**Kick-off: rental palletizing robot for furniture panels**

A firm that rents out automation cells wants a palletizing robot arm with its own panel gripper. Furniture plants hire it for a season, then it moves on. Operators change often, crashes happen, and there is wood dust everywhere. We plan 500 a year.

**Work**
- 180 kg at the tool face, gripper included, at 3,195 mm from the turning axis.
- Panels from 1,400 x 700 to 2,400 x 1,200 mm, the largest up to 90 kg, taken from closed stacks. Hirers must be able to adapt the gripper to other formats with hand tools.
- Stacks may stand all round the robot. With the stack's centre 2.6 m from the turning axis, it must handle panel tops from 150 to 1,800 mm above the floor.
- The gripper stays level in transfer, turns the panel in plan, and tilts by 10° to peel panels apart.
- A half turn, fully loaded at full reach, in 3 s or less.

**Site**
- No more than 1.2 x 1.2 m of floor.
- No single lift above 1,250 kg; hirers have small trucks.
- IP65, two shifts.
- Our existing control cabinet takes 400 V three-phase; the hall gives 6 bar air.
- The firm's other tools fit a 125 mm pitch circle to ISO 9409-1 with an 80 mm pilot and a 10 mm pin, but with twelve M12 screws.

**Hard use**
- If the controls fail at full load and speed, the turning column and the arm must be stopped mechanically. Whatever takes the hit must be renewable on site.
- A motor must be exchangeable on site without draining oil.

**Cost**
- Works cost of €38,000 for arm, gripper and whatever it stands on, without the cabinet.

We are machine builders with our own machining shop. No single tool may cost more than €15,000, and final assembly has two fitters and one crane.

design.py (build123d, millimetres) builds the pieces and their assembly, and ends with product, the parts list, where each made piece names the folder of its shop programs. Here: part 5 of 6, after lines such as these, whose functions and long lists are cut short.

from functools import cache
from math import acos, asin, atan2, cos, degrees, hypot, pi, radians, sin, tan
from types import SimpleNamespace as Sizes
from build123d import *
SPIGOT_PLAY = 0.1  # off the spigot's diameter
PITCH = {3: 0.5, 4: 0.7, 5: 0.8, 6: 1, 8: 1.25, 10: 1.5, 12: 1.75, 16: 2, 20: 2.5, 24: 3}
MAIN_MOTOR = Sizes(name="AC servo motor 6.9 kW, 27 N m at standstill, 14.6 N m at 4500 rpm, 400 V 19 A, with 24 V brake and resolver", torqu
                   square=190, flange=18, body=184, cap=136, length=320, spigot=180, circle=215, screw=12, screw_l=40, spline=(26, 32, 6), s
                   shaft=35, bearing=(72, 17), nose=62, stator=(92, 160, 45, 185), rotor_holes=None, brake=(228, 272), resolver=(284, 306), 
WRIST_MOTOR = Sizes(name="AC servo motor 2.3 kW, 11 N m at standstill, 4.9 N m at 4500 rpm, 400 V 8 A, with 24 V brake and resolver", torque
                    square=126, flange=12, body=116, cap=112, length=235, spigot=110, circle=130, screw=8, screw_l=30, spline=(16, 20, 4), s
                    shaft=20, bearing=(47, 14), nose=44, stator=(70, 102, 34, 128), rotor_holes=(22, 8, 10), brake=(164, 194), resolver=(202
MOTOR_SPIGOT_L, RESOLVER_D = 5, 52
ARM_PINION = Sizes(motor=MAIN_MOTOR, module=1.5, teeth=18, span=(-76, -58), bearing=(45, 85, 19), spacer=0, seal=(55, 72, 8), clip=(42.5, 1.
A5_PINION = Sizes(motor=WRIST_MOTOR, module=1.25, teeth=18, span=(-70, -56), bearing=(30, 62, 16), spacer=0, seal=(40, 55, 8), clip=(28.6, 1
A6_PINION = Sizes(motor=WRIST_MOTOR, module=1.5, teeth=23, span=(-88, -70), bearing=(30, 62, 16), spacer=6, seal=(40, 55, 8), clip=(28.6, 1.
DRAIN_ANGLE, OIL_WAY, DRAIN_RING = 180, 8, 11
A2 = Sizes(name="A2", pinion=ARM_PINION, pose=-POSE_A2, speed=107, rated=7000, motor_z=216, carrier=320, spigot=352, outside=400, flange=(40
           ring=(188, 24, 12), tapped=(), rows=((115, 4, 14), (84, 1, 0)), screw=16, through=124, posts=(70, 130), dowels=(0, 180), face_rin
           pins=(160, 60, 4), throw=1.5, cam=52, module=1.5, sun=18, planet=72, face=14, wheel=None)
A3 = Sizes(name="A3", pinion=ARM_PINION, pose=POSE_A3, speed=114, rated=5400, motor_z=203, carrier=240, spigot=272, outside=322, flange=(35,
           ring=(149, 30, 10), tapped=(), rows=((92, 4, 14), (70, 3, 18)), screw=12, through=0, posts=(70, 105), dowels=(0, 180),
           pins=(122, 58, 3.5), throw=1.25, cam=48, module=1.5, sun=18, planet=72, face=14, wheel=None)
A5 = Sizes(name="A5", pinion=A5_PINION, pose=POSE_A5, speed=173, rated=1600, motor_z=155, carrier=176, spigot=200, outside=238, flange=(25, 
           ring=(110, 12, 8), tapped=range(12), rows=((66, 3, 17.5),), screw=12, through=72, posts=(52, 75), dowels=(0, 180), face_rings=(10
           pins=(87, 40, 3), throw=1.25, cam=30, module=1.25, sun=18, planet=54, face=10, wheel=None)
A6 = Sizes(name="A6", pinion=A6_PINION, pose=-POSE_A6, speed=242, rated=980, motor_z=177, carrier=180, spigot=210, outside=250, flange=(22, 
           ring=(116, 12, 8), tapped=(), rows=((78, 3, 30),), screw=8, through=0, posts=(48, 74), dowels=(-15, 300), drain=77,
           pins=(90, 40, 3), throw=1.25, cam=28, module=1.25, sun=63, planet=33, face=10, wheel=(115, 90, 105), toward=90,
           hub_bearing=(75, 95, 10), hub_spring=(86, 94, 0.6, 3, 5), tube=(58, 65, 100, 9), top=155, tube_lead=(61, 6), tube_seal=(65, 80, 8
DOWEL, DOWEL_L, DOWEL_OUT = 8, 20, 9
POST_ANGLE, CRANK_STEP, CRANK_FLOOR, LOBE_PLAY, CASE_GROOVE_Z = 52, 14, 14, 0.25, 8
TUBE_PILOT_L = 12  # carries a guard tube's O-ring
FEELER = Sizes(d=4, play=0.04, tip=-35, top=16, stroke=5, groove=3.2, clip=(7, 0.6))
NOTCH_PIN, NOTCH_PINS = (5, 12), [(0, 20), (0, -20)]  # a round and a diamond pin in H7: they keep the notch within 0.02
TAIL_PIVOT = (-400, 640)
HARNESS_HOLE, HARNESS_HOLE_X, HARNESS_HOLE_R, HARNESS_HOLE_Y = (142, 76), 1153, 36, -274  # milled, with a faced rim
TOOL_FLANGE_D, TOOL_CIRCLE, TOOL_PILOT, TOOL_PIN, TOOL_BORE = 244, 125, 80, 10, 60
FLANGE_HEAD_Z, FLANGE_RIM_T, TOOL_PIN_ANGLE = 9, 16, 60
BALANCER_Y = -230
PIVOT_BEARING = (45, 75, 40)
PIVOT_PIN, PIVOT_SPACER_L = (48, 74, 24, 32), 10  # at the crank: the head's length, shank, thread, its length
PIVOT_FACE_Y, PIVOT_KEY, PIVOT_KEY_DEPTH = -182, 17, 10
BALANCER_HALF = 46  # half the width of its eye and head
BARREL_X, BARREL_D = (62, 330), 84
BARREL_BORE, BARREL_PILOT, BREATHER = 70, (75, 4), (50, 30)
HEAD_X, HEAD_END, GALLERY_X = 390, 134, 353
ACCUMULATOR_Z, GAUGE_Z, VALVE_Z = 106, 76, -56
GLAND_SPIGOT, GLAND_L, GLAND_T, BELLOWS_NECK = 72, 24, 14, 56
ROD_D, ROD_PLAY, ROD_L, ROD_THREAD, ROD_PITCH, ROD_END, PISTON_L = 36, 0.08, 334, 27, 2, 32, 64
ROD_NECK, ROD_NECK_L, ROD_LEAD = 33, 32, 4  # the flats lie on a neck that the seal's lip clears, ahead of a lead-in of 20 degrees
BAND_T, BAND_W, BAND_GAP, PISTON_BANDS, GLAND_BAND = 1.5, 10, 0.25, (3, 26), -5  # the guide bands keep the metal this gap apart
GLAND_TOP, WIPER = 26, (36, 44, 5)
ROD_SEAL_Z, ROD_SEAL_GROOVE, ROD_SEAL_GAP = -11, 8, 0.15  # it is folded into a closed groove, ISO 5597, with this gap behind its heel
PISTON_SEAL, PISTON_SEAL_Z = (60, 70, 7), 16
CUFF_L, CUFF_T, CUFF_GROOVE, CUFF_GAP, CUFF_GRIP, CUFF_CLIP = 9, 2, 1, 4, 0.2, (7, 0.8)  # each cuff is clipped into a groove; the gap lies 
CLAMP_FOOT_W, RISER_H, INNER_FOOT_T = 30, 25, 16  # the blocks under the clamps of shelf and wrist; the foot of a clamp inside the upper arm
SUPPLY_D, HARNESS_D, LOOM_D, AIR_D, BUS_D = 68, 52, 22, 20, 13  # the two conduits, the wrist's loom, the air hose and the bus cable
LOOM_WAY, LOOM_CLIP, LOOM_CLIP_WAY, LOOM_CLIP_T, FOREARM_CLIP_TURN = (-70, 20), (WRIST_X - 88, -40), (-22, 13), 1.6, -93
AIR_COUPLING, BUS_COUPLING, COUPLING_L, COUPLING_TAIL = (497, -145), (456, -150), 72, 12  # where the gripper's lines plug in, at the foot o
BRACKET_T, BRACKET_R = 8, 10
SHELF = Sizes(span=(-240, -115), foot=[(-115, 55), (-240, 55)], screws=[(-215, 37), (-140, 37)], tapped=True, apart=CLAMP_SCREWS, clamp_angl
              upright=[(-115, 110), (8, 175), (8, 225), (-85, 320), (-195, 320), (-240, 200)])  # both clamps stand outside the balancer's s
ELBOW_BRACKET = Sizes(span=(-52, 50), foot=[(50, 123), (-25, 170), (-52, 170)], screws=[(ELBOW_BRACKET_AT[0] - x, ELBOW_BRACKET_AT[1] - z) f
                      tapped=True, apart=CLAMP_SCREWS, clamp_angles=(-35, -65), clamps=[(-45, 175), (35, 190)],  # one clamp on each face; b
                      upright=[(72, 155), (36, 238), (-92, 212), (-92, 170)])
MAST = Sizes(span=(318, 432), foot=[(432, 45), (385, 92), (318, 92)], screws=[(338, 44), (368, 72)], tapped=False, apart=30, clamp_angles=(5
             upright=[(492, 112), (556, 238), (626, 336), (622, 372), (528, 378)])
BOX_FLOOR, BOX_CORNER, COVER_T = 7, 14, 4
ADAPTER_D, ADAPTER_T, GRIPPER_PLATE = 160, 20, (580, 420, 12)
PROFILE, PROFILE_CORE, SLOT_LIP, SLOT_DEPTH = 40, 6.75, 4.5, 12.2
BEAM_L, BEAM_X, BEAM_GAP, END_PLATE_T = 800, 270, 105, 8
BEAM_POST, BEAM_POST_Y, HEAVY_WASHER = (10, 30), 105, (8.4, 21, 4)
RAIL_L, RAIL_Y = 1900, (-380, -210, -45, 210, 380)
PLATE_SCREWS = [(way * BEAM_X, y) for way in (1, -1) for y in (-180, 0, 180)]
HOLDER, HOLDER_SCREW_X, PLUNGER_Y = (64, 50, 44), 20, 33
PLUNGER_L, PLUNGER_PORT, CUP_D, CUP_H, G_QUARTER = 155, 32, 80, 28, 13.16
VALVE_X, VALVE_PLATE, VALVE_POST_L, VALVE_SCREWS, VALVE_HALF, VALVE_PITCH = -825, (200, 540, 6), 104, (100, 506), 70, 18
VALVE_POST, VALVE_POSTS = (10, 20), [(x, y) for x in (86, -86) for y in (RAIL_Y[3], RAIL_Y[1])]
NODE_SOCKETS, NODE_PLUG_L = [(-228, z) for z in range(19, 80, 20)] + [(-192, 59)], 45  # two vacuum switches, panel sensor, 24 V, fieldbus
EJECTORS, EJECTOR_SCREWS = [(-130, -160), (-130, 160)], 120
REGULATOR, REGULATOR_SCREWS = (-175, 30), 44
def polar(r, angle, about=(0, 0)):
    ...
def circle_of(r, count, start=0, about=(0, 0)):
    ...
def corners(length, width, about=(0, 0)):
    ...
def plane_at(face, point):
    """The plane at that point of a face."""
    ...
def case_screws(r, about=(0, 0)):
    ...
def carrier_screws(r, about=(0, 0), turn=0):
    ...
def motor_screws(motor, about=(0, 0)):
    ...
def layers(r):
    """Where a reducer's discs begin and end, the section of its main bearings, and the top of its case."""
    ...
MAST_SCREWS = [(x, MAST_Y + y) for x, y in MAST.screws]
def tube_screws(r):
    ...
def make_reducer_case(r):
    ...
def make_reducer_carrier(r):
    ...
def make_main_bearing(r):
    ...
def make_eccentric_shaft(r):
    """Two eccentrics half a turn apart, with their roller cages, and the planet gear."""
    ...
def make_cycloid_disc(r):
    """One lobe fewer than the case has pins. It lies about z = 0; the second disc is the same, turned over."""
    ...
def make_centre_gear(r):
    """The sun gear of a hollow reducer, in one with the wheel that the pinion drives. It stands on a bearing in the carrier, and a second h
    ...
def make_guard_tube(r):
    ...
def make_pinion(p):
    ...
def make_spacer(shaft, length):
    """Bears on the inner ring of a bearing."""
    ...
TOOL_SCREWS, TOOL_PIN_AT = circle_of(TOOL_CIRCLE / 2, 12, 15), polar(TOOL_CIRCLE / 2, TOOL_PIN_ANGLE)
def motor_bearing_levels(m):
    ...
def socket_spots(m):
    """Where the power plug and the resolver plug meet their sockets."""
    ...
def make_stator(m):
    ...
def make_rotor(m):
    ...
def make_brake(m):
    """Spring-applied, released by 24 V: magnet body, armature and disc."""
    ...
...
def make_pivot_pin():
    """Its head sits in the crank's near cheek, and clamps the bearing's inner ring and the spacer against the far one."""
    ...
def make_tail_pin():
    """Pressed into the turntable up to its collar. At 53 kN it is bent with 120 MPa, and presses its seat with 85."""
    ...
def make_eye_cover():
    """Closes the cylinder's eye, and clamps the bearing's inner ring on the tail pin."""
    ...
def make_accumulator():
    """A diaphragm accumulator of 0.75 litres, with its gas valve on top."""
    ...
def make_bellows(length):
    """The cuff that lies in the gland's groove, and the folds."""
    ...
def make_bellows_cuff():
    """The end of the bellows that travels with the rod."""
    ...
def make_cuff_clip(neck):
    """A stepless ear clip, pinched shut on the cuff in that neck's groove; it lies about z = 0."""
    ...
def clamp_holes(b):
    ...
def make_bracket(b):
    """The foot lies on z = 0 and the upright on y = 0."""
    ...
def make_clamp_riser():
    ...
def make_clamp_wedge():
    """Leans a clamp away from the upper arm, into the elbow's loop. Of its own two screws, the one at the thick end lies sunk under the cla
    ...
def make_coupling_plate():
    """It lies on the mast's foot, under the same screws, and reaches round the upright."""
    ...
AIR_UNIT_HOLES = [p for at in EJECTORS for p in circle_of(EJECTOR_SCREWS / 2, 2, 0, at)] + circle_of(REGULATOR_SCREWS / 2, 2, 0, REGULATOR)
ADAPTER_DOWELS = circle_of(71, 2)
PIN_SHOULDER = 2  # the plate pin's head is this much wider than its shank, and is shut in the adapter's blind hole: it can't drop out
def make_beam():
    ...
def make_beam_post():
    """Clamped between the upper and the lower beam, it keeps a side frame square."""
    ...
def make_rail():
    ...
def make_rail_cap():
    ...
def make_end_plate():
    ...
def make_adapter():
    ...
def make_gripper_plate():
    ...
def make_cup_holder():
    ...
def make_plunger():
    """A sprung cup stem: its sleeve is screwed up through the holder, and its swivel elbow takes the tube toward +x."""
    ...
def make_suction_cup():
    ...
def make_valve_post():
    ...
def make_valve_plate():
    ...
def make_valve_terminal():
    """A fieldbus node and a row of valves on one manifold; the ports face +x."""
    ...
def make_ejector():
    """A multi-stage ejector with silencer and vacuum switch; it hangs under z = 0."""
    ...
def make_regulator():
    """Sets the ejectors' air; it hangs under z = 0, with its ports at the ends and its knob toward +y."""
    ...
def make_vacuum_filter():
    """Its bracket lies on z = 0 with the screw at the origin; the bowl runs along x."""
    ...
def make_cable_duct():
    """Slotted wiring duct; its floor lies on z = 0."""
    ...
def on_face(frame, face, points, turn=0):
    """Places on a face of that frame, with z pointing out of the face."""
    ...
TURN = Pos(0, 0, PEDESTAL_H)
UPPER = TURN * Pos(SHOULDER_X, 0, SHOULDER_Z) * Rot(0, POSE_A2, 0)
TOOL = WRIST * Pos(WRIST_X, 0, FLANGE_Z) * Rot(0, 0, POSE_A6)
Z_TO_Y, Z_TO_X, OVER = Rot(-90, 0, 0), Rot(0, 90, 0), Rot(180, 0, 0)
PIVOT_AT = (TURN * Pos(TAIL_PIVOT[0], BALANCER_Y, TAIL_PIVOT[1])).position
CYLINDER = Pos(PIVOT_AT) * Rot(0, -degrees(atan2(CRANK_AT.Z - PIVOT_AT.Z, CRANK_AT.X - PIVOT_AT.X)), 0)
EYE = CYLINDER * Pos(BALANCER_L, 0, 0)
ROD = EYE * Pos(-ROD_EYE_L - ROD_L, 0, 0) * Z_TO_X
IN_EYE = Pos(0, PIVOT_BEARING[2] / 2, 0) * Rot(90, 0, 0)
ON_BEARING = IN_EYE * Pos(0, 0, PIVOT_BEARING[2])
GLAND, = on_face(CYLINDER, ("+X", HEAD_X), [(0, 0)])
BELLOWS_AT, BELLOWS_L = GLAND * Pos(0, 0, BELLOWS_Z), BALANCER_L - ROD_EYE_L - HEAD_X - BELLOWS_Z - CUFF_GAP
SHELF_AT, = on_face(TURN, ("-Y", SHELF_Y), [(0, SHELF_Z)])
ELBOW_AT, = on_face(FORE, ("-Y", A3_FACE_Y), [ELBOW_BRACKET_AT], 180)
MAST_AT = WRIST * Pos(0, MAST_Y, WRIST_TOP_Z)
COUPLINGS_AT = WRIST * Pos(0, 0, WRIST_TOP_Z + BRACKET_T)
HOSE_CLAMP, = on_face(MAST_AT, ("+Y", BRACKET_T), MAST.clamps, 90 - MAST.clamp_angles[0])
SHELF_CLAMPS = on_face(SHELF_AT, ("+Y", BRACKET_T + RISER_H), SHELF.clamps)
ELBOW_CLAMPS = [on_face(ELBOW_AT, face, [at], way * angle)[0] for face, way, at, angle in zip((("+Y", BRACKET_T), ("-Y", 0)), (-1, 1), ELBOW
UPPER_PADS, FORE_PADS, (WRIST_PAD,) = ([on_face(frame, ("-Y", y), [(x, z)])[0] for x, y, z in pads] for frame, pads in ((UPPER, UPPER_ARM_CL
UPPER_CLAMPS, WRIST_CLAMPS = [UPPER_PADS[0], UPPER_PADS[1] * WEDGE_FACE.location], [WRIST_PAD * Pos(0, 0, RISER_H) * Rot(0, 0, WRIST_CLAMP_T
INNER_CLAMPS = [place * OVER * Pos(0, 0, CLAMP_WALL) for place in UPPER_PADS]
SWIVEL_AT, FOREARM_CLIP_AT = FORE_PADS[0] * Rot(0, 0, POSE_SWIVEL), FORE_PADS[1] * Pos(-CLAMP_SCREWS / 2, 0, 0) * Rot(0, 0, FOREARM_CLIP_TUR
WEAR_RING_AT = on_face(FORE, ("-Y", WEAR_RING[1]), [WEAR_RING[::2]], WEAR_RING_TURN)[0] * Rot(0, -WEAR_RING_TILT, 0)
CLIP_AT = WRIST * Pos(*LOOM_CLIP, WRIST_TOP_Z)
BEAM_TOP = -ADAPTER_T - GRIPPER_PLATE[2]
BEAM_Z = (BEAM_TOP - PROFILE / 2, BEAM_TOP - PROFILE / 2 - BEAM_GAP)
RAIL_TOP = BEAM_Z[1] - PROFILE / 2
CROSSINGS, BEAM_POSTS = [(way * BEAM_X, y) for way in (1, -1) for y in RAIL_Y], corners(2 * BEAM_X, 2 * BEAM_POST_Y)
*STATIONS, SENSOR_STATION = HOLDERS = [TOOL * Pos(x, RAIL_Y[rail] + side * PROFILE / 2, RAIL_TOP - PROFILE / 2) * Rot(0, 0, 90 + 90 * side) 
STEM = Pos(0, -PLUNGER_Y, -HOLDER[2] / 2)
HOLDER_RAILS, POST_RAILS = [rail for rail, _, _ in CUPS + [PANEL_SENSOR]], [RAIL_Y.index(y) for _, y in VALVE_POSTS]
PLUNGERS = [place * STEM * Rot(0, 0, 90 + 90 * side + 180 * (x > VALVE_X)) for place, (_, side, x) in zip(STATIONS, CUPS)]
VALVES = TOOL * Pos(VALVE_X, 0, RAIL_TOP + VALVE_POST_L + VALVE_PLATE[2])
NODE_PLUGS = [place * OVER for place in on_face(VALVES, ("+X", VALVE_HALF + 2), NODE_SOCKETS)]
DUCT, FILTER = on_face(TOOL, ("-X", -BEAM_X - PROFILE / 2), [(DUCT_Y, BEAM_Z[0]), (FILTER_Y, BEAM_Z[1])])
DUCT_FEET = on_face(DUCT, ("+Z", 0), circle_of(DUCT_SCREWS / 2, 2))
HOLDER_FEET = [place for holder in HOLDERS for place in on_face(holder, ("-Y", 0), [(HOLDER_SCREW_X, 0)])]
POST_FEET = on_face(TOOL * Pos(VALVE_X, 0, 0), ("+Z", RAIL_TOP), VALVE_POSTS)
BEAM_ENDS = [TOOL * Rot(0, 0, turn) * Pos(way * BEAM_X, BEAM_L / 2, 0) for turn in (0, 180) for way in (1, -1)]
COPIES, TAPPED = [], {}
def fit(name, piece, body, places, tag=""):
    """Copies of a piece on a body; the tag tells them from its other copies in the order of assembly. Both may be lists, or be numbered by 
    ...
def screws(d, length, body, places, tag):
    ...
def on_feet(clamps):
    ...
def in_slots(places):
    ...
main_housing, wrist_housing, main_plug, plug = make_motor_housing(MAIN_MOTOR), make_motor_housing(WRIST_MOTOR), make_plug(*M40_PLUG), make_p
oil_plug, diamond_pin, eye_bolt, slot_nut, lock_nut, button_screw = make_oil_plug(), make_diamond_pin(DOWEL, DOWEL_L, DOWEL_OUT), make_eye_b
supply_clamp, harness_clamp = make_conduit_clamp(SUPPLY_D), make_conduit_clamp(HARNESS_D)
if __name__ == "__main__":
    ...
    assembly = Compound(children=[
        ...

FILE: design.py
        *fit("A2 cycloid disc", make_cycloid_disc(A2), "A2 disc {}", A2.discs, "A2 reducer"),  # A2 cycloid disc
        *fit("Arm pinion", make_pinion(ARM_PINION), "A2 rotor", A2.shaft, "A2 pinion"),  # Arm pinion
        *fit("Main pinion bearing inner", make_inner_ring(*A2.pinion.bearing), "A2 rotor", A2.pinion_bearings, "A2 pinion bearing {}"),  # Main pinion bearing inner
        *fit("Main pinion bearing outer", make_outer_ring(*A2.pinion.bearing), A2.case_body, A2.pinion_bearings, "A2 pinion bearing {}"),  # Main pinion bearing outer
        *fit("Main pinion circlip", make_circlip(*A2.pinion.clip), "A2 rotor", A2.shaft * Pos(0, 0, -MOTOR_SPIGOT_L), "A2 circlip"),  # Main pinion circlip
        *fit("Main pinion seal", make_lip_seal(*A2.pinion.seal), A2.case_body, A2.pinion_bearings[0] * Pos(0, 0, -A2.pinion.seal[2] - 2), "A2 pinion seal"),  # Main pinion seal
        *fit("Main motor housing", main_housing, A2.case_body, A2.motor, "A2 motor"),  # Main motor housing
        *fit("Main motor stator", make_stator(MAIN_MOTOR), A2.case_body, A2.motor, "A2 motor"),  # Main motor stator
        *fit("Main motor rotor", make_rotor(MAIN_MOTOR), "A2 rotor", A2.shaft, "A2 motor"),  # Main motor rotor
        *fit("Main motor bearing", make_sealed_bearing(MAIN_MOTOR.shaft, *MAIN_MOTOR.bearing), A2.case_body, [A2.motor * Pos(0, 0, z) for z in motor_bearing_levels(MAIN_MOTOR)], "A2 motor"),  # Main motor bearing
        *fit("Main motor brake", make_brake(MAIN_MOTOR), A2.case_body, A2.motor, "A2 motor"),  # Main motor brake
        *fit("Main motor resolver", make_resolver(MAIN_MOTOR), A2.case_body, A2.motor, "A2 motor"),  # Main motor resolver
        *fit("Main motor O-ring", make_o_ring(MAIN_MOTOR.o_ring), A2.case_body, A2.motor * Pos(0, 0, 1 - MOTOR_SPIGOT_L), "A2 motor"),  # Main motor O-ring
        *screws(12, 40, A2.case_body, on_face(A2.motor, ("+Z", MAIN_MOTOR.flange), motor_screws(MAIN_MOTOR)), "A2 motor screws"),  # Screw M12x40
        *fit("Main power plug", main_plug, A2.case_body, A2.plugs[0], "A2 plugs"),  # Main power plug
        *fit("Resolver plug", plug, A2.case_body, A2.plugs[1], "A2 plugs"),  # Resolver plug
        # ---- A3 drive
        *fit("A3 reducer case", make_reducer_case(A3), A3.case_body, A3.frame, "A3 reducer"),  # A3 reducer case
        *fit("A3 reducer carrier", make_reducer_carrier(A3), A3.carrier_body, A3.output, "A3 reducer"),  # A3 reducer carrier
        *fit("A3 main bearing", make_main_bearing(A3), A3.case_body, A3.bearings, "A3 reducer"),  # A3 main bearing
        *fit("A3 output seal", make_lip_seal(A3.carrier - SPIGOT_PLAY, A3.carrier + layers(A3)[2], 6), A3.case_body, A3.frame * Pos(0, 0, 13) * OVER, "A3 reducer"),  # A3 output seal
        *fit("A3 case O-ring", make_o_ring(A3.spigot - 4), A3.case_body, A3.frame * Pos(0, 0, A3.flange[1] + CASE_GROOVE_Z), "A3 reducer"),  # A3 case O-ring
        *fit("A3 eccentric shaft", make_eccentric_shaft(A3), "A3 crank {}", A3.cranks, "A3 reducer"),  # A3 eccentric shaft
        *fit("A3 cycloid disc", make_cycloid_disc(A3), "A3 disc {}", A3.discs, "A3 reducer"),  # A3 cycloid disc
        *fit("Arm pinion", make_pinion(ARM_PINION), "A3 rotor", A3.shaft, "A3 pinion"),  # Arm pinion
        *fit("Main pinion bearing inner", make_inner_ring(*A3.pinion.bearing), "A3 rotor", A3.pinion_bearings, "A3 pinion bearing {}"),  # Main pinion bearing inner
        *fit("Main pinion bearing outer", make_outer_ring(*A3.pinion.bearing), A3.case_body, A3.pinion_bearings, "A3 pinion bearing {}"),  # Main pinion bearing outer
        *fit("Main pinion circlip", make_circlip(*A3.pinion.clip), "A3 rotor", A3.shaft * Pos(0, 0, -MOTOR_SPIGOT_L), "A3 circlip"),  # Main pinion circlip
        *fit("Main pinion seal", make_lip_seal(*A3.pinion.seal), A3.case_body, A3.pinion_bearings[0] * Pos(0, 0, -A3.pinion.seal[2] - 2), "A3 pinion seal"),  # Main pinion seal
        *fit("Main motor housing", main_housing, A3.case_body, A3.motor, "A3 motor"),  # Main motor housing
        *fit("Main motor stator", make_stator(MAIN_MOTOR), A3.case_body, A3.motor, "A3 motor"),  # Main motor stator
        *fit("Main motor rotor", make_rotor(MAIN_MOTOR), "A3 rotor", A3.shaft, "A3 motor"),  # Main motor rotor
        *fit("Main motor bearing", make_sealed_bearing(MAIN_MOTOR.shaft, *MAIN_MOTOR.bearing), A3.case_body, [A3.motor * Pos(0, 0, z) for z in motor_bearing_levels(MAIN_MOTOR)], "A3 motor"),  # Main motor bearing
        *fit("Main motor brake", make_brake(MAIN_MOTOR), A3.case_body, A3.motor, "A3 motor"),  # Main motor brake
        *fit("Main motor resolver", make_resolver(MAIN_MOTOR), A3.case_body, A3.motor, "A3 motor"),  # Main motor resolver
        *fit("Main motor O-ring", make_o_ring(MAIN_MOTOR.o_ring), A3.case_body, A3.motor * Pos(0, 0, 1 - MOTOR_SPIGOT_L), "A3 motor"),  # Main motor O-ring
        *screws(12, 40, A3.case_body, on_face(A3.motor, ("+Z", MAIN_MOTOR.flange), motor_screws(MAIN_MOTOR)), "A3 motor screws"),  # Screw M12x40
        *fit("Main power plug", main_plug, A3.case_body, A3.plugs[0], "A3 plugs"),  # Main power plug
        *fit("Resolver plug", plug, A3.case_body, A3.plugs[1], "A3 plugs"),  # Resolver plug

        # ---- A5 drive
        *fit("A5 reducer case", make_reducer_case(A5), A5.case_body, A5.frame, "A5 reducer"),  # A5 reducer case
        *fit("A5 reducer carrier", make_reducer_carrier(A5), A5.carrier_body, A5.output, "A5 reducer"),  # A5 reducer carrier
        *fit("A5 main bearing", make_main_bearing(A5), A5.case_body, A5.bearings, "A5 reducer"),  # A5 main bearing
        *fit("A5 output seal", make_lip_seal(A5.carrier - SPIGOT_PLAY, A5.carrier + layers(A5)[2], 6), A5.case_body, A5.frame * Pos(0, 0, 13) * OVER, "A5 reducer"),  # A5 output seal
        *fit("A5 case O-ring", make_o_ring(A5.spigot - 4), A5.case_body, A5.frame * Pos(0, 0, A5.flange[1] + CASE_GROOVE_Z), "A5 reducer"),  # A5 case O-ring
        *fit("A5 inner O-ring", make_o_ring(A5.face_rings[0]), A5.carrier_body, A5.output * Pos(0, 0, 1), "A5 reducer"),  # A5 inner O-ring
        *fit("A5 outer O-ring", make_o_ring(A5.face_rings[1]), A5.carrier_body, A5.output * Pos(0, 0, 1), "A5 reducer"),  # A5 outer O-ring
        *fit("A5 eccentric shaft", make_eccentric_shaft(A5), "A5 crank {}", A5.cranks, "A5 reducer"),  # A5 eccentric shaft
        *fit("A5 cycloid disc", make_cycloid_disc(A5), "A5 disc {}", A5.discs, "A5 reducer"),  # A5 cycloid disc
        *fit("A5 pinion", make_pinion(A5_PINION), "A5 rotor", A5.shaft, "A5 pinion"),  # A5 pinion
        *fit("Wrist pinion bearing inner", make_inner_ring(*A5.pinion.bearing), "A5 rotor", A5.pinion_bearings, "A5 pinion bearing {}"),  # Wrist pinion bearing inner
        *fit("Wrist pinion bearing outer", make_outer_ring(*A5.pinion.bearing), A5.case_body, A5.pinion_bearings, "A5 pinion bearing {}"),  # Wrist pinion bearing outer
        *fit("Wrist pinion circlip", make_circlip(*A5.pinion.clip), "A5 rotor", A5.shaft * Pos(0, 0, -MOTOR_SPIGOT_L), "A5 circlip"),  # Wrist pinion circlip
        *fit("Wrist pinion seal", make_lip_seal(*A5.pinion.seal), A5.case_body, A5.pinion_bearings[0] * Pos(0, 0, -A5.pinion.seal[2] - 2), "A5 pinion seal"),  # Wrist pinion seal
        *fit("Wrist motor housing", wrist_housing, A5.case_body, A5.motor, "A5 motor"),  # Wrist motor housing
        *fit("Wrist motor stator", make_stator(WRIST_MOTOR), A5.case_body, A5.motor, "A5 motor"),  # Wrist motor stator
        *fit("Wrist motor rotor", make_rotor(WRIST_MOTOR), "A5 rotor", A5.shaft, "A5 motor"),  # Wrist motor rotor
        *fit("Wrist motor bearing", make_sealed_bearing(WRIST_MOTOR.shaft, *WRIST_MOTOR.bearing), A5.case_body, [A5.motor * Pos(0, 0, z) for z in motor_bearing_levels(WRIST_MOTOR)], "A5 motor"),  # Wrist motor bearing
        *fit("Wrist motor brake", make_brake(WRIST_MOTOR), A5.case_body, A5.motor, "A5 motor"),  # Wrist motor brake
        *fit("Wrist motor resolver", make_resolver(WRIST_MOTOR), A5.case_body, A5.motor, "A5 motor"),  # Wrist motor resolver
        *fit("Wrist motor O-ring", make_o_ring(WRIST_MOTOR.o_ring), A5.case_body, A5.motor * Pos(0, 0, 1 - MOTOR_SPIGOT_L), "A5 motor"),  # Wrist motor O-ring
        *screws(8, 30, A5.case_body, on_face(A5.motor, ("+Z", WRIST_MOTOR.flange), motor_screws(WRIST_MOTOR)), "A5 motor screws"),  # Screw M8x30
        *fit("Power plug", plug, A5.case_body, A5.plugs[0], "A5 plugs"),  # Power plug
        *fit("Resolver plug", plug, A5.case_body, A5.plugs[1], "A5 plugs"),  # Resolver plug
        # ---- A6 drive
        *fit("A6 reducer case", make_reducer_case(A6), A6.case_body, A6.frame, "A6 reducer"),  # A6 reducer case
        *fit("A6 reducer carrier", make_reducer_carrier(A6), A6.carrier_body, A6.output, "A6 reducer"),  # A6 reducer carrier
        *fit("A6 main bearing", make_main_bearing(A6), A6.case_body, A6.bearings, "A6 reducer"),  # A6 main bearing
        *fit("A6 output seal", make_lip_seal(A6.carrier - SPIGOT_PLAY, A6.carrier + layers(A6)[2], 6), A6.case_body, A6.frame * Pos(0, 0, 13) * OVER, "A6 reducer"),  # A6 output seal
        *fit("A6 case O-ring", make_o_ring(A6.spigot - 4), A6.case_body, A6.frame * Pos(0, 0, A6.flange[1] + CASE_GROOVE_Z), "A6 reducer"),  # A6 case O-ring
        *fit("A6 eccentric shaft", make_eccentric_shaft(A6), "A6 crank {}", A6.cranks, "A6 reducer"),  # A6 eccentric shaft
        *fit("A6 cycloid disc", make_cycloid_disc(A6), "A6 disc {}", A6.discs, "A6 reducer"),  # A6 cycloid disc
        *fit("A6 centre gear", make_centre_gear(A6), "A6 centre gear", A6.centre),  # A6 centre gear
        *fit("A6 sun bearing", make_sealed_bearing(*A6.hub_bearing), A6.carrier_body, A6.output * Pos(0, 0, A6.height - A6.hub_bearing[2]), "A6 reducer"),  # A6 sun bearing
        *fit("A6 drain O-ring", make_o_ring(DRAIN_RING), A6.carrier_body, A6.output * Pos(*polar(A6.drain, DRAIN_ANGLE), 1), "A6 reducer"),  # A6 drain O-ring
        *fit("A6 hub bearing inner", make_inner_ring(*A6.hub_bearing), "A6 centre gear", A6.roof, "A6 hub"),  # A6 hub bearing inner
        *fit("A6 hub bearing outer", make_outer_ring(*A6.hub_bearing), A6.case_body, A6.roof, "A6 hub"),  # A6 hub bearing outer
        *fit("A6 hub wave washer", make_wave_spring(*A6.hub_spring), A6.case_body, A6.roof * Pos(0, 0, A6.hub_bearing[2])),  # A6 hub wave washer
        *fit("A6 tube seal", make_lip_seal(*A6.tube_seal), A6.case_body, A6.frame * Pos(0, 0, A6.top - A6.wiper[2] - A6.tube_seal[2])),  # A6 tube seal
        *fit("A6 tube wiper", make_dust_wiper(*A6.wiper), A6.case_body, A6.frame * Pos(0, 0, A6.top - A6.wiper[2])),  # A6 tube wiper
        *fit("A6 guard tube", make_guard_tube(A6), A6.carrier_body, A6.output),  # A6 guard tube
        *fit("A6 tube O-ring", make_o_ring(A6.bore - 4), A6.carrier_body, A6.output * Pos(0, 0, A6.tube[3] + TUBE_PILOT_L / 2)),  # A6 tube O-ring
        *screws(5, 12, A6.carrier_body, on_face(A6.output, ("-Z", A6.tube[3] - 3), tube_screws(A6)), "A6 tube"),  # Screw M5x12
        *fit("A6 pinion", make_pinion(A6_PINION), "A6 rotor", A6.shaft, "A6 pinion"),  # A6 pinion
        *fit("A6 pinion spacer", make_spacer(A6.pinion.bearing[0], A6.pinion.spacer), "A6 rotor", A6.pinion_bearings[0] * Pos(0, 0, A6.pinion.bearing[2])),  # A6 pinion spacer
        *fit("Wrist pinion bearing inner", make_inner_ring(*A6.pinion.bearing), "A6 rotor", A6.pinion_bearings, "A6 pinion bearing {}"),  # Wrist pinion bearing inner
        *fit("Wrist pinion bearing outer", make_outer_ring(*A6.pinion.bearing), A6.case_body, A6.pinion_bearings, "A6 pinion bearing {}"),  # Wrist pinion bearing outer
        *fit("Wrist pinion circlip", make_circlip(*A6.pinion.clip), "A6 rotor", A6.shaft * Pos(0, 0, -MOTOR_SPIGOT_L), "A6 circlip"),  # Wrist pinion circlip
        *fit("Wrist pinion seal", make_lip_seal(*A6.pinion.seal), A6.case_body, A6.pinion_bearings[0] * Pos(0, 0, -A6.pinion.seal[2] - 2), "A6 pinion seal"),  # Wrist pinion seal
        *fit("Wrist motor housing", wrist_housing, A6.case_body, A6.motor, "A6 motor"),  # Wrist motor housing
        *fit("Wrist motor stator", make_stator(WRIST_MOTOR), A6.case_body, A6.motor, "A6 motor"),  # Wrist motor stator
        *fit("Wrist motor rotor", make_rotor(WRIST_MOTOR), "A6 rotor", A6.shaft, "A6 motor"),  # Wrist motor rotor
        *fit("Wrist motor bearing", make_sealed_bearing(WRIST_MOTOR.shaft, *WRIST_MOTOR.bearing), A6.case_body, [A6.motor * Pos(0, 0, z) for z in motor_bearing_levels(WRIST_MOTOR)], "A6 motor"),  # Wrist motor bearing
        *fit("Wrist motor brake", make_brake(WRIST_MOTOR), A6.case_body, A6.motor, "A6 motor"),  # Wrist motor brake
        *fit("Wrist motor resolver", make_resolver(WRIST_MOTOR), A6.case_body, A6.motor, "A6 motor"),  # Wrist motor resolver
        *fit("Wrist motor O-ring", make_o_ring(WRIST_MOTOR.o_ring), A6.case_body, A6.motor * Pos(0, 0, 1 - MOTOR_SPIGOT_L), "A6 motor"),  # Wrist motor O-ring
        *screws(8, 30, A6.case_body, on_face(A6.motor, ("+Z", WRIST_MOTOR.flange), motor_screws(WRIST_MOTOR)), "A6 motor screws"),  # Screw M8x30
        *fit("Power plug", plug, A6.case_body, A6.plugs[0], "A6 plugs"),  # Power plug
        *fit("Resolver plug", plug, A6.case_body, A6.plugs[1], "A6 plugs"),  # Resolver plug
        # ---- balancer
        *fit("Cylinder eye", make_cylinder_eye(), "cylinder", CYLINDER),  # Cylinder eye
        *fit("Cylinder barrel", make_barrel(), "cylinder", CYLINDER * Pos(BARREL_X[0], 0, 0) * Z_TO_X),  # Cylinder barrel
        *fit("Cylinder head", make_cylinder_head(), "cylinder", CYLINDER),  # Cylinder head
        *fit("Gland", make_gland(), "cylinder", GLAND),  # Gland
        *fit("Gland O-ring", make_o_ring(GLAND_SPIGOT - 4), "cylinder", GLAND * Pos(0, 0, -GLAND_L / 2)),  # Gland O-ring
        *fit("Rod seal", make_rod_seal_seal(), "cylinder", GLAND * Pos(0, 0, ROD_SEAL_Z) * OVER),  # Rod seal
        *fit("Rod band", make_guide_band(ROD_D), "cylinder", GLAND * Pos(0, 0, GLAND_BAND)),  # Rod band
        *fit("Rod wiper", make_rod_wiper(*WIPER), "cylinder", GLAND * Pos(0, 0, GLAND_TOP - WIPER[2])),  # Rod wiper
        *screws(10, 30, "cylinder", on_face(GLAND, ("+Z", GLAND_T), GLAND_SCREWS), "gland"),  # Screw M10x30
        *fit("Accumulator", make_accumulator(), "cylinder", on_face(CYLINDER, ("-X", BARREL_X[1]), circle_of(ACCUMULATOR_Z, 2, 90)), "hydraulics"),  # Accumulator
        *fit("Gallery plug", oil_plug, "cylinder", [CYLINDER * turn * Pos(GALLERY_X, 0, HEAD_END) for turn in (Pos(), OVER)], "hydraulics"),  # Gallery plug
        *fit("Pressure gauge", make_fitting(14, 12, 19, 10, [(31.5, 37), (30, 39), (28, 39), (27, 37)]), "cylinder", on_face(CYLINDER, ("-Y", -BALANCER_HALF), [(GALLERY_X, GAUGE_Z)]), "hydraulics"),  # Pressure gauge
        *fit("Filling valve", make_fitting(14, 12, 22, 9, [(8, 14), (11, 14), (11, 32), (8, 35)]), "cylinder", on_face(CYLINDER, ("-Y", -BALANCER_HALF), [(GALLERY_X, VALVE_Z)]), "hydraulics"),  # Filling valve
        *fit("Breather", make_fitting(8, 8, 12, 3, [(5, 6), (3, 8)]), "cylinder", on_face(CYLINDER, ("+Y", BALANCER_HALF), [BREATHER]), "hydraulics"),  # Breather
        *fit("Bellows", make_bellows(BELLOWS_L), "cylinder", BELLOWS_AT, "bellows"),  # Bellows
        *fit("Bellows cuff", make_bellows_cuff(), "piston", BELLOWS_AT * Pos(0, 0, BELLOWS_L - CUFF_L), "bellows"),  # Bellows cuff
        *fit("Gland cuff clip", make_cuff_clip(BELLOWS_NECK), "cylinder", BELLOWS_AT * Pos(0, 0, CUFF_L / 2)),  # Gland cuff clip
        *fit("Rod cuff clip", make_cuff_clip(ROD_NECK), "piston", BELLOWS_AT * Pos(0, 0, BELLOWS_L - CUFF_L / 2)),  # Rod cuff clip
        *fit("Piston", make_piston(), "piston", ROD * Pos(0, 0, -PISTON_L)),  # Piston
        *fit("Piston seal", make_piston_seal(), "piston", ROD * Pos(0, 0, PISTON_SEAL_Z - PISTON_L)),  # Piston seal
        *fit("Piston band", make_guide_band(BARREL_BORE - ROD_PLAY - 2 * BAND_T), "piston", [ROD * Pos(0, 0, z - PISTON_L) for z in PISTON_BANDS]),  # Piston band
        *fit("Piston rod", make_piston_rod(), "piston", ROD),  # Piston rod
        *fit("Rod eye", make_rod_eye(), "piston", EYE),  # Rod eye
        *fit("Pivot bearing inner", make_inner_ring(*PIVOT_BEARING), "turntable", CYLINDER * IN_EYE, "tail bearing"),  # Pivot bearing inner
        *fit("Pivot bearing outer", make_outer_ring(*PIVOT_BEARING), "cylinder", CYLINDER * IN_EYE, "tail bearing"),  # Pivot bearing outer
        *fit("Pivot bearing inner", make_inner_ring(*PIVOT_BEARING), "upper arm", EYE * IN_EYE, "crank bearing"),  # Pivot bearing inner
        *fit("Pivot bearing outer", make_outer_ring(*PIVOT_BEARING), "piston", EYE * IN_EYE, "crank bearing"),  # Pivot bearing outer
        *fit("Pivot spacer", make_spacer(PIVOT_BEARING[0], PIVOT_SPACER_L), "upper arm", EYE * IN_EYE * OVER),  # Pivot spacer
        *fit("Tail pin", make_tail_pin(), "turntable", on_face(TURN, ("-Y", PIVOT_FACE_Y), [TAIL_PIVOT])),  # Tail pin
        *fit("Pivot pin", make_pivot_pin(), "upper arm", EYE * ON_BEARING),  # Pivot pin
        *fit("Eye cover", make_eye_cover(), "turntable", on_face(TURN, ("-Y", BALANCER_Y - PIVOT_BEARING[2] / 2), [TAIL_PIVOT])),  # Eye cover
        *fit("Cover screw", make_cap_screw(6, 40), "turntable", on_face(Pos(PIVOT_AT), ("-Y", -BALANCER_HALF), EYE_COVER_SCREWS)),  # Cover screw
        # ---- conduit brackets and clamps
        *fit("Conduit shelf", make_bracket(SHELF), "turntable", SHELF_AT),  # Conduit shelf
        *screws(10, 25, "turntable", on_face(SHELF_AT, ("+Z", BRACKET_T), SHELF.screws), "brackets"),  # Screw M10x25
        *fit("Elbow bracket", make_bracket(ELBOW_BRACKET), "forearm", ELBOW_AT),  # Elbow bracket
        *screws(10, 25, "forearm", on_face(ELBOW_AT, ("+Z", BRACKET_T), ELBOW_BRACKET.screws), "elbow screws"),  # Screw M10x25
        *fit("Hose mast", make_bracket(MAST), "wrist", MAST_AT),  # Hose mast
        *fit("Coupling plate", make_coupling_plate(), "wrist", COUPLINGS_AT),  # Coupling plate
        *screws(10, 30, "wrist", on_face(COUPLINGS_AT, ("+Z", COVER_T), MAST_SCREWS), "brackets"),  # Screw M10x30
        *fit("Supply clamp", supply_clamp, "turntable", SHELF_CLAMPS[0], "shelf clamps"),  # Supply clamp
        *fit("Harness clamp", harness_clamp, "turntable", SHELF_CLAMPS[1], "shelf clamps"),  # Harness clamp
        *fit("Clamp riser", make_clamp_riser(), "turntable", [place * Pos(0, 0, -RISER_H / 2) for place in SHELF_CLAMPS], "shelf risers"),  # Clamp riser
        *screws(8, 45, "turntable", on_feet(SHELF_CLAMPS), "shelf feet"),  # Screw M8x45
        *fit("Supply clamp", supply_clamp, "forearm", ELBOW_CLAMPS[0], "elbow clamps"),  # Supply clamp
        *fit("Harness clamp", harness_clamp, "forearm", ELBOW_CLAMPS[1], "elbow clamps"),  # Harness clamp
        *screws(8, 20, "forearm", on_feet(ELBOW_CLAMPS), "elbow feet"),  # Screw M8x20
        *fit("Supply clamp", supply_clamp, "upper arm", UPPER_CLAMPS, "arm clamps"),  # Supply clamp
        *fit("Inner clamp", make_inner_clamp(), "upper arm", INNER_CLAMPS),  # Inner clamp
        *fit("Clamp wedge", make_clamp_wedge(), "upper arm", UPPER_PADS[1]),  # Clamp wedge
        *screws(8, 45, "upper arm", on_feet(UPPER_PADS), 2 * ["arm feet"] + 2 * ["wedge"]),  # Screw M8x45
        *screws(8, 25, "upper arm", on_feet(UPPER_CLAMPS[1:]), "arm feet"),  # Screw M8x25
        *fit("Edge guard", make_edge_guard(), "upper arm", on_face(UPPER, ("-Y", HARNESS_HOLE_Y), [(HARNESS_HOLE_X, 0)])),  # Edge guard
        *fit("Swivel foot", make_swivel_foot(), "forearm", FORE_PADS[0], "swivel clamp"),  # Swivel foot
        *fit("Forearm clamp", make_forearm_clamp(), "swivel", SWIVEL_AT, "swivel clamp"),  # Forearm clamp
        *screws(8, 25, "forearm", on_feet(FORE_PADS[:1]), "swivel foot"),  # Screw M8x25
        *fit("Wear ring", make_conduit_ring(SUPPLY_D), "wear ring", WEAR_RING_AT),  # Wear ring
        *fit("Forearm clip", make_loom_clip(8), "forearm", FOREARM_CLIP_AT, "arm clamps"),  # Forearm clip
        *screws(8, 20, "forearm", FOREARM_CLIP_AT * Pos(0, 0, LOOM_CLIP_T), "arm feet"),  # Screw M8x20
        *fit("Clamp riser", make_clamp_riser(), "wrist", WRIST_CLAMPS[0] * Pos(0, 0, -RISER_H / 2), "wrist riser"),  # Clamp riser
        *fit("Supply clamp", supply_clamp, "wrist", WRIST_CLAMPS, "wrist clamp"),  # Supply clamp
        *screws(8, 50, "wrist", on_feet(WRIST_CLAMPS), "wrist foot"),  # Screw M8x50
        *fit("Hose clamp", make_hose_clamp(), "wrist", HOSE_CLAMP, "arm clamps"),  # Hose clamp
        *fit("Button screw M8x20", button_screw, "wrist", on_face(MAST_AT, ("-Y", 0), clamp_holes(MAST)), "arm feet"),  # Button screw M8x20
        *fit("Air coupling", make_coupling(30, 12), "wrist", on_face(COUPLINGS_AT, ("+Z", COVER_T), [AIR_COUPLING])),  # Air coupling
        *fit("Bus coupling", make_coupling(28, BUS_D), "wrist", on_face(COUPLINGS_AT, ("-Z", 0), [BUS_COUPLING])),  # Bus coupling
        *fit("Lock nut", lock_nut, "wrist", on_face(COUPLINGS_AT, ("-Z", 0), [AIR_COUPLING]) + on_face(COUPLINGS_AT, ("+Z", COVER_T), [BUS_COUPLING]), "coupling nuts"),  # Lock nut
        *fit("Loom clip", make_loom_clip(6), "wrist", CLIP_AT, "arm clamps"),  # Loom clip
        *screws(6, 12, "wrist", CLIP_AT * Pos(0, 0, LOOM_CLIP_T), "arm feet"),  # Screw M6x12
        # ---- gripper
        *fit("Flange pin", make_diamond_pin(TOOL_PIN, DOWEL_L, DOWEL_OUT), "gripper", on_face(TOOL, ("+Z", -DOWEL_OUT), [TOOL_PIN_AT], TOOL_PIN_ANGLE)),  # Flange pin
        *fit("Adapter", make_adapter(), "gripper", TOOL),  # Adapter
        *fit("Dowel", make_ring(0, DOWEL, DOWEL_L), "gripper", on_face(TOOL, ("+Z", -ADAPTER_T - DOWEL_OUT), ADAPTER_DOWELS[:1])),  # Dowel
        *fit("Plate pin", make_diamond_pin(DOWEL, DOWEL_L, DOWEL_OUT, PIN_SHOULDER), "gripper", on_face(TOOL, ("-Z", DOWEL_OUT - ADAPTER_T), ADAPTER_DOWELS[1:])),  # Plate pin
        *fit("Gripper plate", make_gripper_plate(), "gripper", TOOL * Pos(0, 0, BEAM_TOP)),  # Gripper plate
        *fit("Washer screw M12x55", make_washer_screw(12, 55), "gripper", on_face(TOOL, ("-Z", BEAM_TOP), TOOL_SCREWS), "tool"),  # Washer screw M12x55
        *fit("Ejector", make_ejector(), "gripper", on_face(TOOL, ("+Z", BEAM_TOP), EJECTORS)),  # Ejector
        *fit("Air regulator", make_regulator(), "gripper", TOOL * Pos(*REGULATOR, BEAM_TOP)),  # Air regulator
        *screws(6, 20, "gripper", on_face(TOOL, ("+Z", -ADAPTER_T), AIR_UNIT_HOLES), "ejectors"),  # Screw M6x20
        *fit("Beam", make_beam(), "gripper", [TOOL * Pos(way * BEAM_X, 0, z) * Rot(0, 0, 90) for z in BEAM_Z for way in (1, -1)]),  # Beam
        *fit("Slot nut", slot_nut, "gripper", in_slots(on_face(TOOL, ("+Z", BEAM_TOP), PLATE_SCREWS, 90) + on_face(TOOL, ("-Z", RAIL_TOP), CROSSINGS, 90) + [FILTER] + DUCT_FEET), "beam nuts"),  # Slot nut
        *fit("Slot nut", slot_nut, "gripper", in_slots(on_face(TOOL, ("-Z", BEAM_TOP - PROFILE), BEAM_POSTS, 90)), "beam nuts"),  # Slot nut
        *fit("Beam post", make_beam_post(), "gripper", on_face(TOOL, ("+Z", RAIL_TOP + PROFILE), BEAM_POSTS)),  # Beam post
        *fit("Heavy washer", make_ring(*HEAVY_WASHER), "gripper", on_face(TOOL, ("-Z", RAIL_TOP), BEAM_POSTS), "post washers"),  # Heavy washer
        *screws(8, 120, "gripper", on_face(TOOL, ("-Z", RAIL_TOP - HEAVY_WASHER[2]), BEAM_POSTS), "posts"),  # Screw M8x120
        *screws(8, 22, "gripper", on_face(TOOL, ("+Z", -ADAPTER_T), PLATE_SCREWS), "frame"),  # Screw M8x22
        *fit("End plate", make_end_plate(), "gripper", [place for end in BEAM_ENDS for place in on_face(end, ("+Y", 0), [(0, sum(BEAM_Z) / 2)])]),  # End plate
        *fit("Button screw M8x20", button_screw, "gripper", [place for end in BEAM_ENDS for place in on_face(end, ("+Y", END_PLATE_T), [(0, z) for z in BEAM_Z])], "end plates"),  # Button screw M8x20
        *fit("Rail", make_rail(), "gripper", [TOOL * Pos(0, y, RAIL_TOP - PROFILE / 2) for y in RAIL_Y]),  # Rail
        *fit("Rail cap", make_rail_cap(), "gripper", [TOOL * Pos(way * RAIL_L / 2, y, RAIL_TOP - PROFILE / 2) * Rot(0, way * 90, 0) for way in (1, -1) for y in RAIL_Y]),  # Rail cap
        *fit("Heavy washer", make_ring(*HEAVY_WASHER), "gripper", on_face(TOOL, ("-Z", RAIL_TOP - PROFILE), CROSSINGS), "rail washers"),  # Heavy washer
        *screws(8, 55, "gripper", on_face(TOOL, ("-Z", RAIL_TOP - PROFILE - HEAVY_WASHER[2]), CROSSINGS), "rails"),  # Screw M8x55
        *fit("Slot nut", slot_nut, "gripper", in_slots(HOLDER_FEET + POST_FEET), [f"rail nuts {k}" for k in HOLDER_RAILS + POST_RAILS]),  # Slot nut
        *fit("Cup holder", make_cup_holder(), "gripper", HOLDERS, [f"holders {k}" for k in HOLDER_RAILS]),  # Cup holder
        *screws(8, 60, "gripper", [place * Pos(0, 0, HOLDER[1]) for place in HOLDER_FEET], [f"holder screws {k}" for k in HOLDER_RAILS]),  # Screw M8x60
        *fit("Spring plunger", make_plunger(), "gripper", PLUNGERS),  # Spring plunger
        *fit("Suction cup", make_suction_cup(), "gripper", [place * Pos(0, 0, -PLUNGER_L) for place in PLUNGERS]),  # Suction cup
        *fit("Panel sensor", make_fitting(16, 60, 22, 6, [(8, 20)]), "gripper", SENSOR_STATION * STEM * OVER),  # Panel sensor
        *fit("Valve post", make_valve_post(), "gripper", POST_FEET),  # Valve post
        *fit("Valve plate", make_valve_plate(), "gripper", VALVES * Pos(0, 0, -VALVE_PLATE[2])),  # Valve plate
        *screws(8, 120, "gripper", on_face(VALVES, ("+Z", 0), VALVE_POSTS), "valve plate"),  # Screw M8x120
        *fit("Valve terminal", make_valve_terminal(), "gripper", VALVES),  # Valve terminal
        *screws(6, 16, "gripper", on_face(VALVES, ("+Z", 10), corners(*VALVE_SCREWS)), "valves"),  # Screw M6x16
        *fit("Node plug", make_plug(12, NODE_PLUG_L), "gripper", NODE_PLUGS),  # Node plug
        *fit("Vacuum filter", make_vacuum_filter(), "gripper", FILTER, "beam fittings"),  # Vacuum filter
        *screws(8, 16, "gripper", FILTER * Pos(0, 0, 6), "fitting screws"),  # Screw M8x16

        *fit("Cable duct", make_cable_duct(), "gripper", DUCT, "beam fittings"),  # Cable duct
        *screws(8, 12, "gripper", [place * Pos(0, 0, 2) for place in DUCT_FEET], "fitting screws"),  # Screw M8x12
    ])

    # ---- The copies, by piece, tag or name
    def pick(*keys):
        return [c for c in COPIES if {c.piece, c.tag, c.name} & set(keys)]

    def names(*keys):
        return [c.name for c in pick(*keys)]

    def point(frame, *p):
        return [round(v, 3) for v in (frame * Pos(*p)).position]

    def heading(frame, way):
        return [round(v, 6) + 0.0 for v in ((frame * Pos(*way)).position - frame.position).normalized()]

    UP, DOWN, AHEAD, BACK, NEAR, FAR = (0, 0, 1), (0, 0, -1), (1, 0, 0), (-1, 0, 0), (0, -1, 0), (0, 1, 0)
    BLUE, BLACK, GREY, WHITE, ALUMINIUM = "#0a6fc9 paint", "#2a2a2c paint", "#3b3937 paint", "#e8e4dc plastic", "aluminium"

    # ---- Pieces
    def threads(male, d, pitch, start, end, points=((0, 0),)):
        return [{"male": male, "d": d, "pitch": pitch, "from": [p[0], p[1], start], "to": [p[0], p[1], end]} for p in points]

    def made(name, material, finish, male=()):
        holes = [{"male": False, "d": f.d, "pitch": f.pitch, "from": point(at), "to": point(at, 0, 0, -f.depth)} for f in TAPPED[name] for at in (plane_at(f.face, p).location for p in f.points)]
        return {name: {"folder": name.lower().replace(" ", "_"), "material": material, "finish": finish, "threads": [*holes, *male]}}

    def bought(name, sold_as, material, finish, grams=None, **more):
        """Without grams, it weighs what its drawn steel or rubber does."""
        grams = grams or round(pick(name)[0].volume * (0.0013 if "rubber" in material else 0.00785), 1)
        return {name: {"bought": sold_as, "material": material, "finish": finish, "grams": grams, **more}}

    def bearing(name, sold_as):
        return bought(name + " inner", sold_as, "bearing steel 100Cr6", "steel") | bought(name + " outer", sold_as, "bearing steel 100Cr6", "steel")

    def lip_seal(name, sizes):
        return bought(name, "rotary shaft seal {} x {} x {}, type A, FKM".format(*sizes), "rubber FKM", "black rubber")

    def reducer(r):
        unit = f"{'hollow ' * bool(r.wheel)}cycloidal reducer {r.outside} mm, {r.rated} N m, ratio {r.ratio:.4g}"
        holes = {"reducer case": threads(False, r.ring[2], PITCH[r.ring[2]], *r.flange[::-1], [p for k, p in enumerate(case_screws(r)) if k in r.tapped]),
                 "reducer carrier": threads(False, r.screw, PITCH[r.screw], 0, layers(r)[0] - 8, carrier_screws(r) * (not r.through))
                 + (threads(False, 5, PITCH[5], r.tube[3], r.tube[3] + 12, tube_screws(r)) if r.wheel else [])}
        pieces = {}
        for part in ("reducer case", "reducer carrier", "main bearing", "eccentric shaft", "cycloid disc", *["centre gear", "sun bearing"] * bool(r.wheel)):
            pieces |= bought(f"{r.name} {part}", unit, "hardened steel", "steel", threads=holes.get(part, []))
        for part in ("output seal", "case O-ring", *["drain O-ring"] * bool(r.wheel), *["inner O-ring", "outer O-ring"] * bool(r.through)):
            pieces |= bought(f"{r.name} {part}", unit, "rubber FKM", "black rubber")
        return pieces

    def motor(size, m, housing_grams):
        sockets = [hole for at, (d, _) in zip(socket_spots(m), m.plugs) for hole in threads(False, d, 1, at[2], at[2] + 14, [at])]
        pieces = bought(size + " motor housing", m.name, "aluminium", BLACK, housing_grams, threads=sockets)
        for part, finish in (("stator", "copper"), ("rotor", "steel"), ("bearing", "steel"), ("brake", "blackened steel"), ("resolver", "brass")):
            pieces |= bought(f"{size} motor {part}", m.name, "steel", finish)
        return pieces | bought(size + " motor O-ring", m.name, "rubber NBR", "black rubber")

    # The screws of the joints are tightened to torque: grade 12.9 in iron and steel, 10.9 in A356-T6, where they reach 2.3 d deep and shear the thread with 70 MPa of its 140.
    # The rod's ends are tightened to 70 kN, above the balancer's pull. They, the crank's pin and all screws are set with locking compound.
    pieces = {c.piece: {"bought": "ISO4762 " + c.piece.split()[1], "finish": "blackened steel"} for c in COPIES if c.piece.startswith("Screw ")}
    pieces |= {"Button screw M8x20": {"bought": "ISO7380 M8x20"}, "Foot bolt": {"bought": "ISO4017 M24x60"}, "Foot washer": {"bought": "ISO7089 M24"},
               "Earth screw": {"bought": "ISO4762 M8x30"}, "Earth nut": {"bought": "ISO4032 M8"}, "Locating pin": {"bought": "ISO2338 20x50"},
               "Button screw M10x30": {"bought": "ISO7380 M10x30"}, "Bonding screw": {"bought": "ISO4762 M8x16", "finish": "zinc steel"}, "Cover screw": {"bought": "ISO4762 M6x40", "finish": "zinc steel"},
               "Dowel": {"bought": f"ISO2338 {DOWEL}x{DOWEL_L}"}, "Feeler clip": {"bought": f"DIN6799 {FEELER.groove}"},
               "Notch pin": {"bought": "ISO2338 {}x{}".format(*NOTCH_PIN)}, "Button screw M6x10": {"bought": "ISO7380 M6x10", "finish": BLUE}}
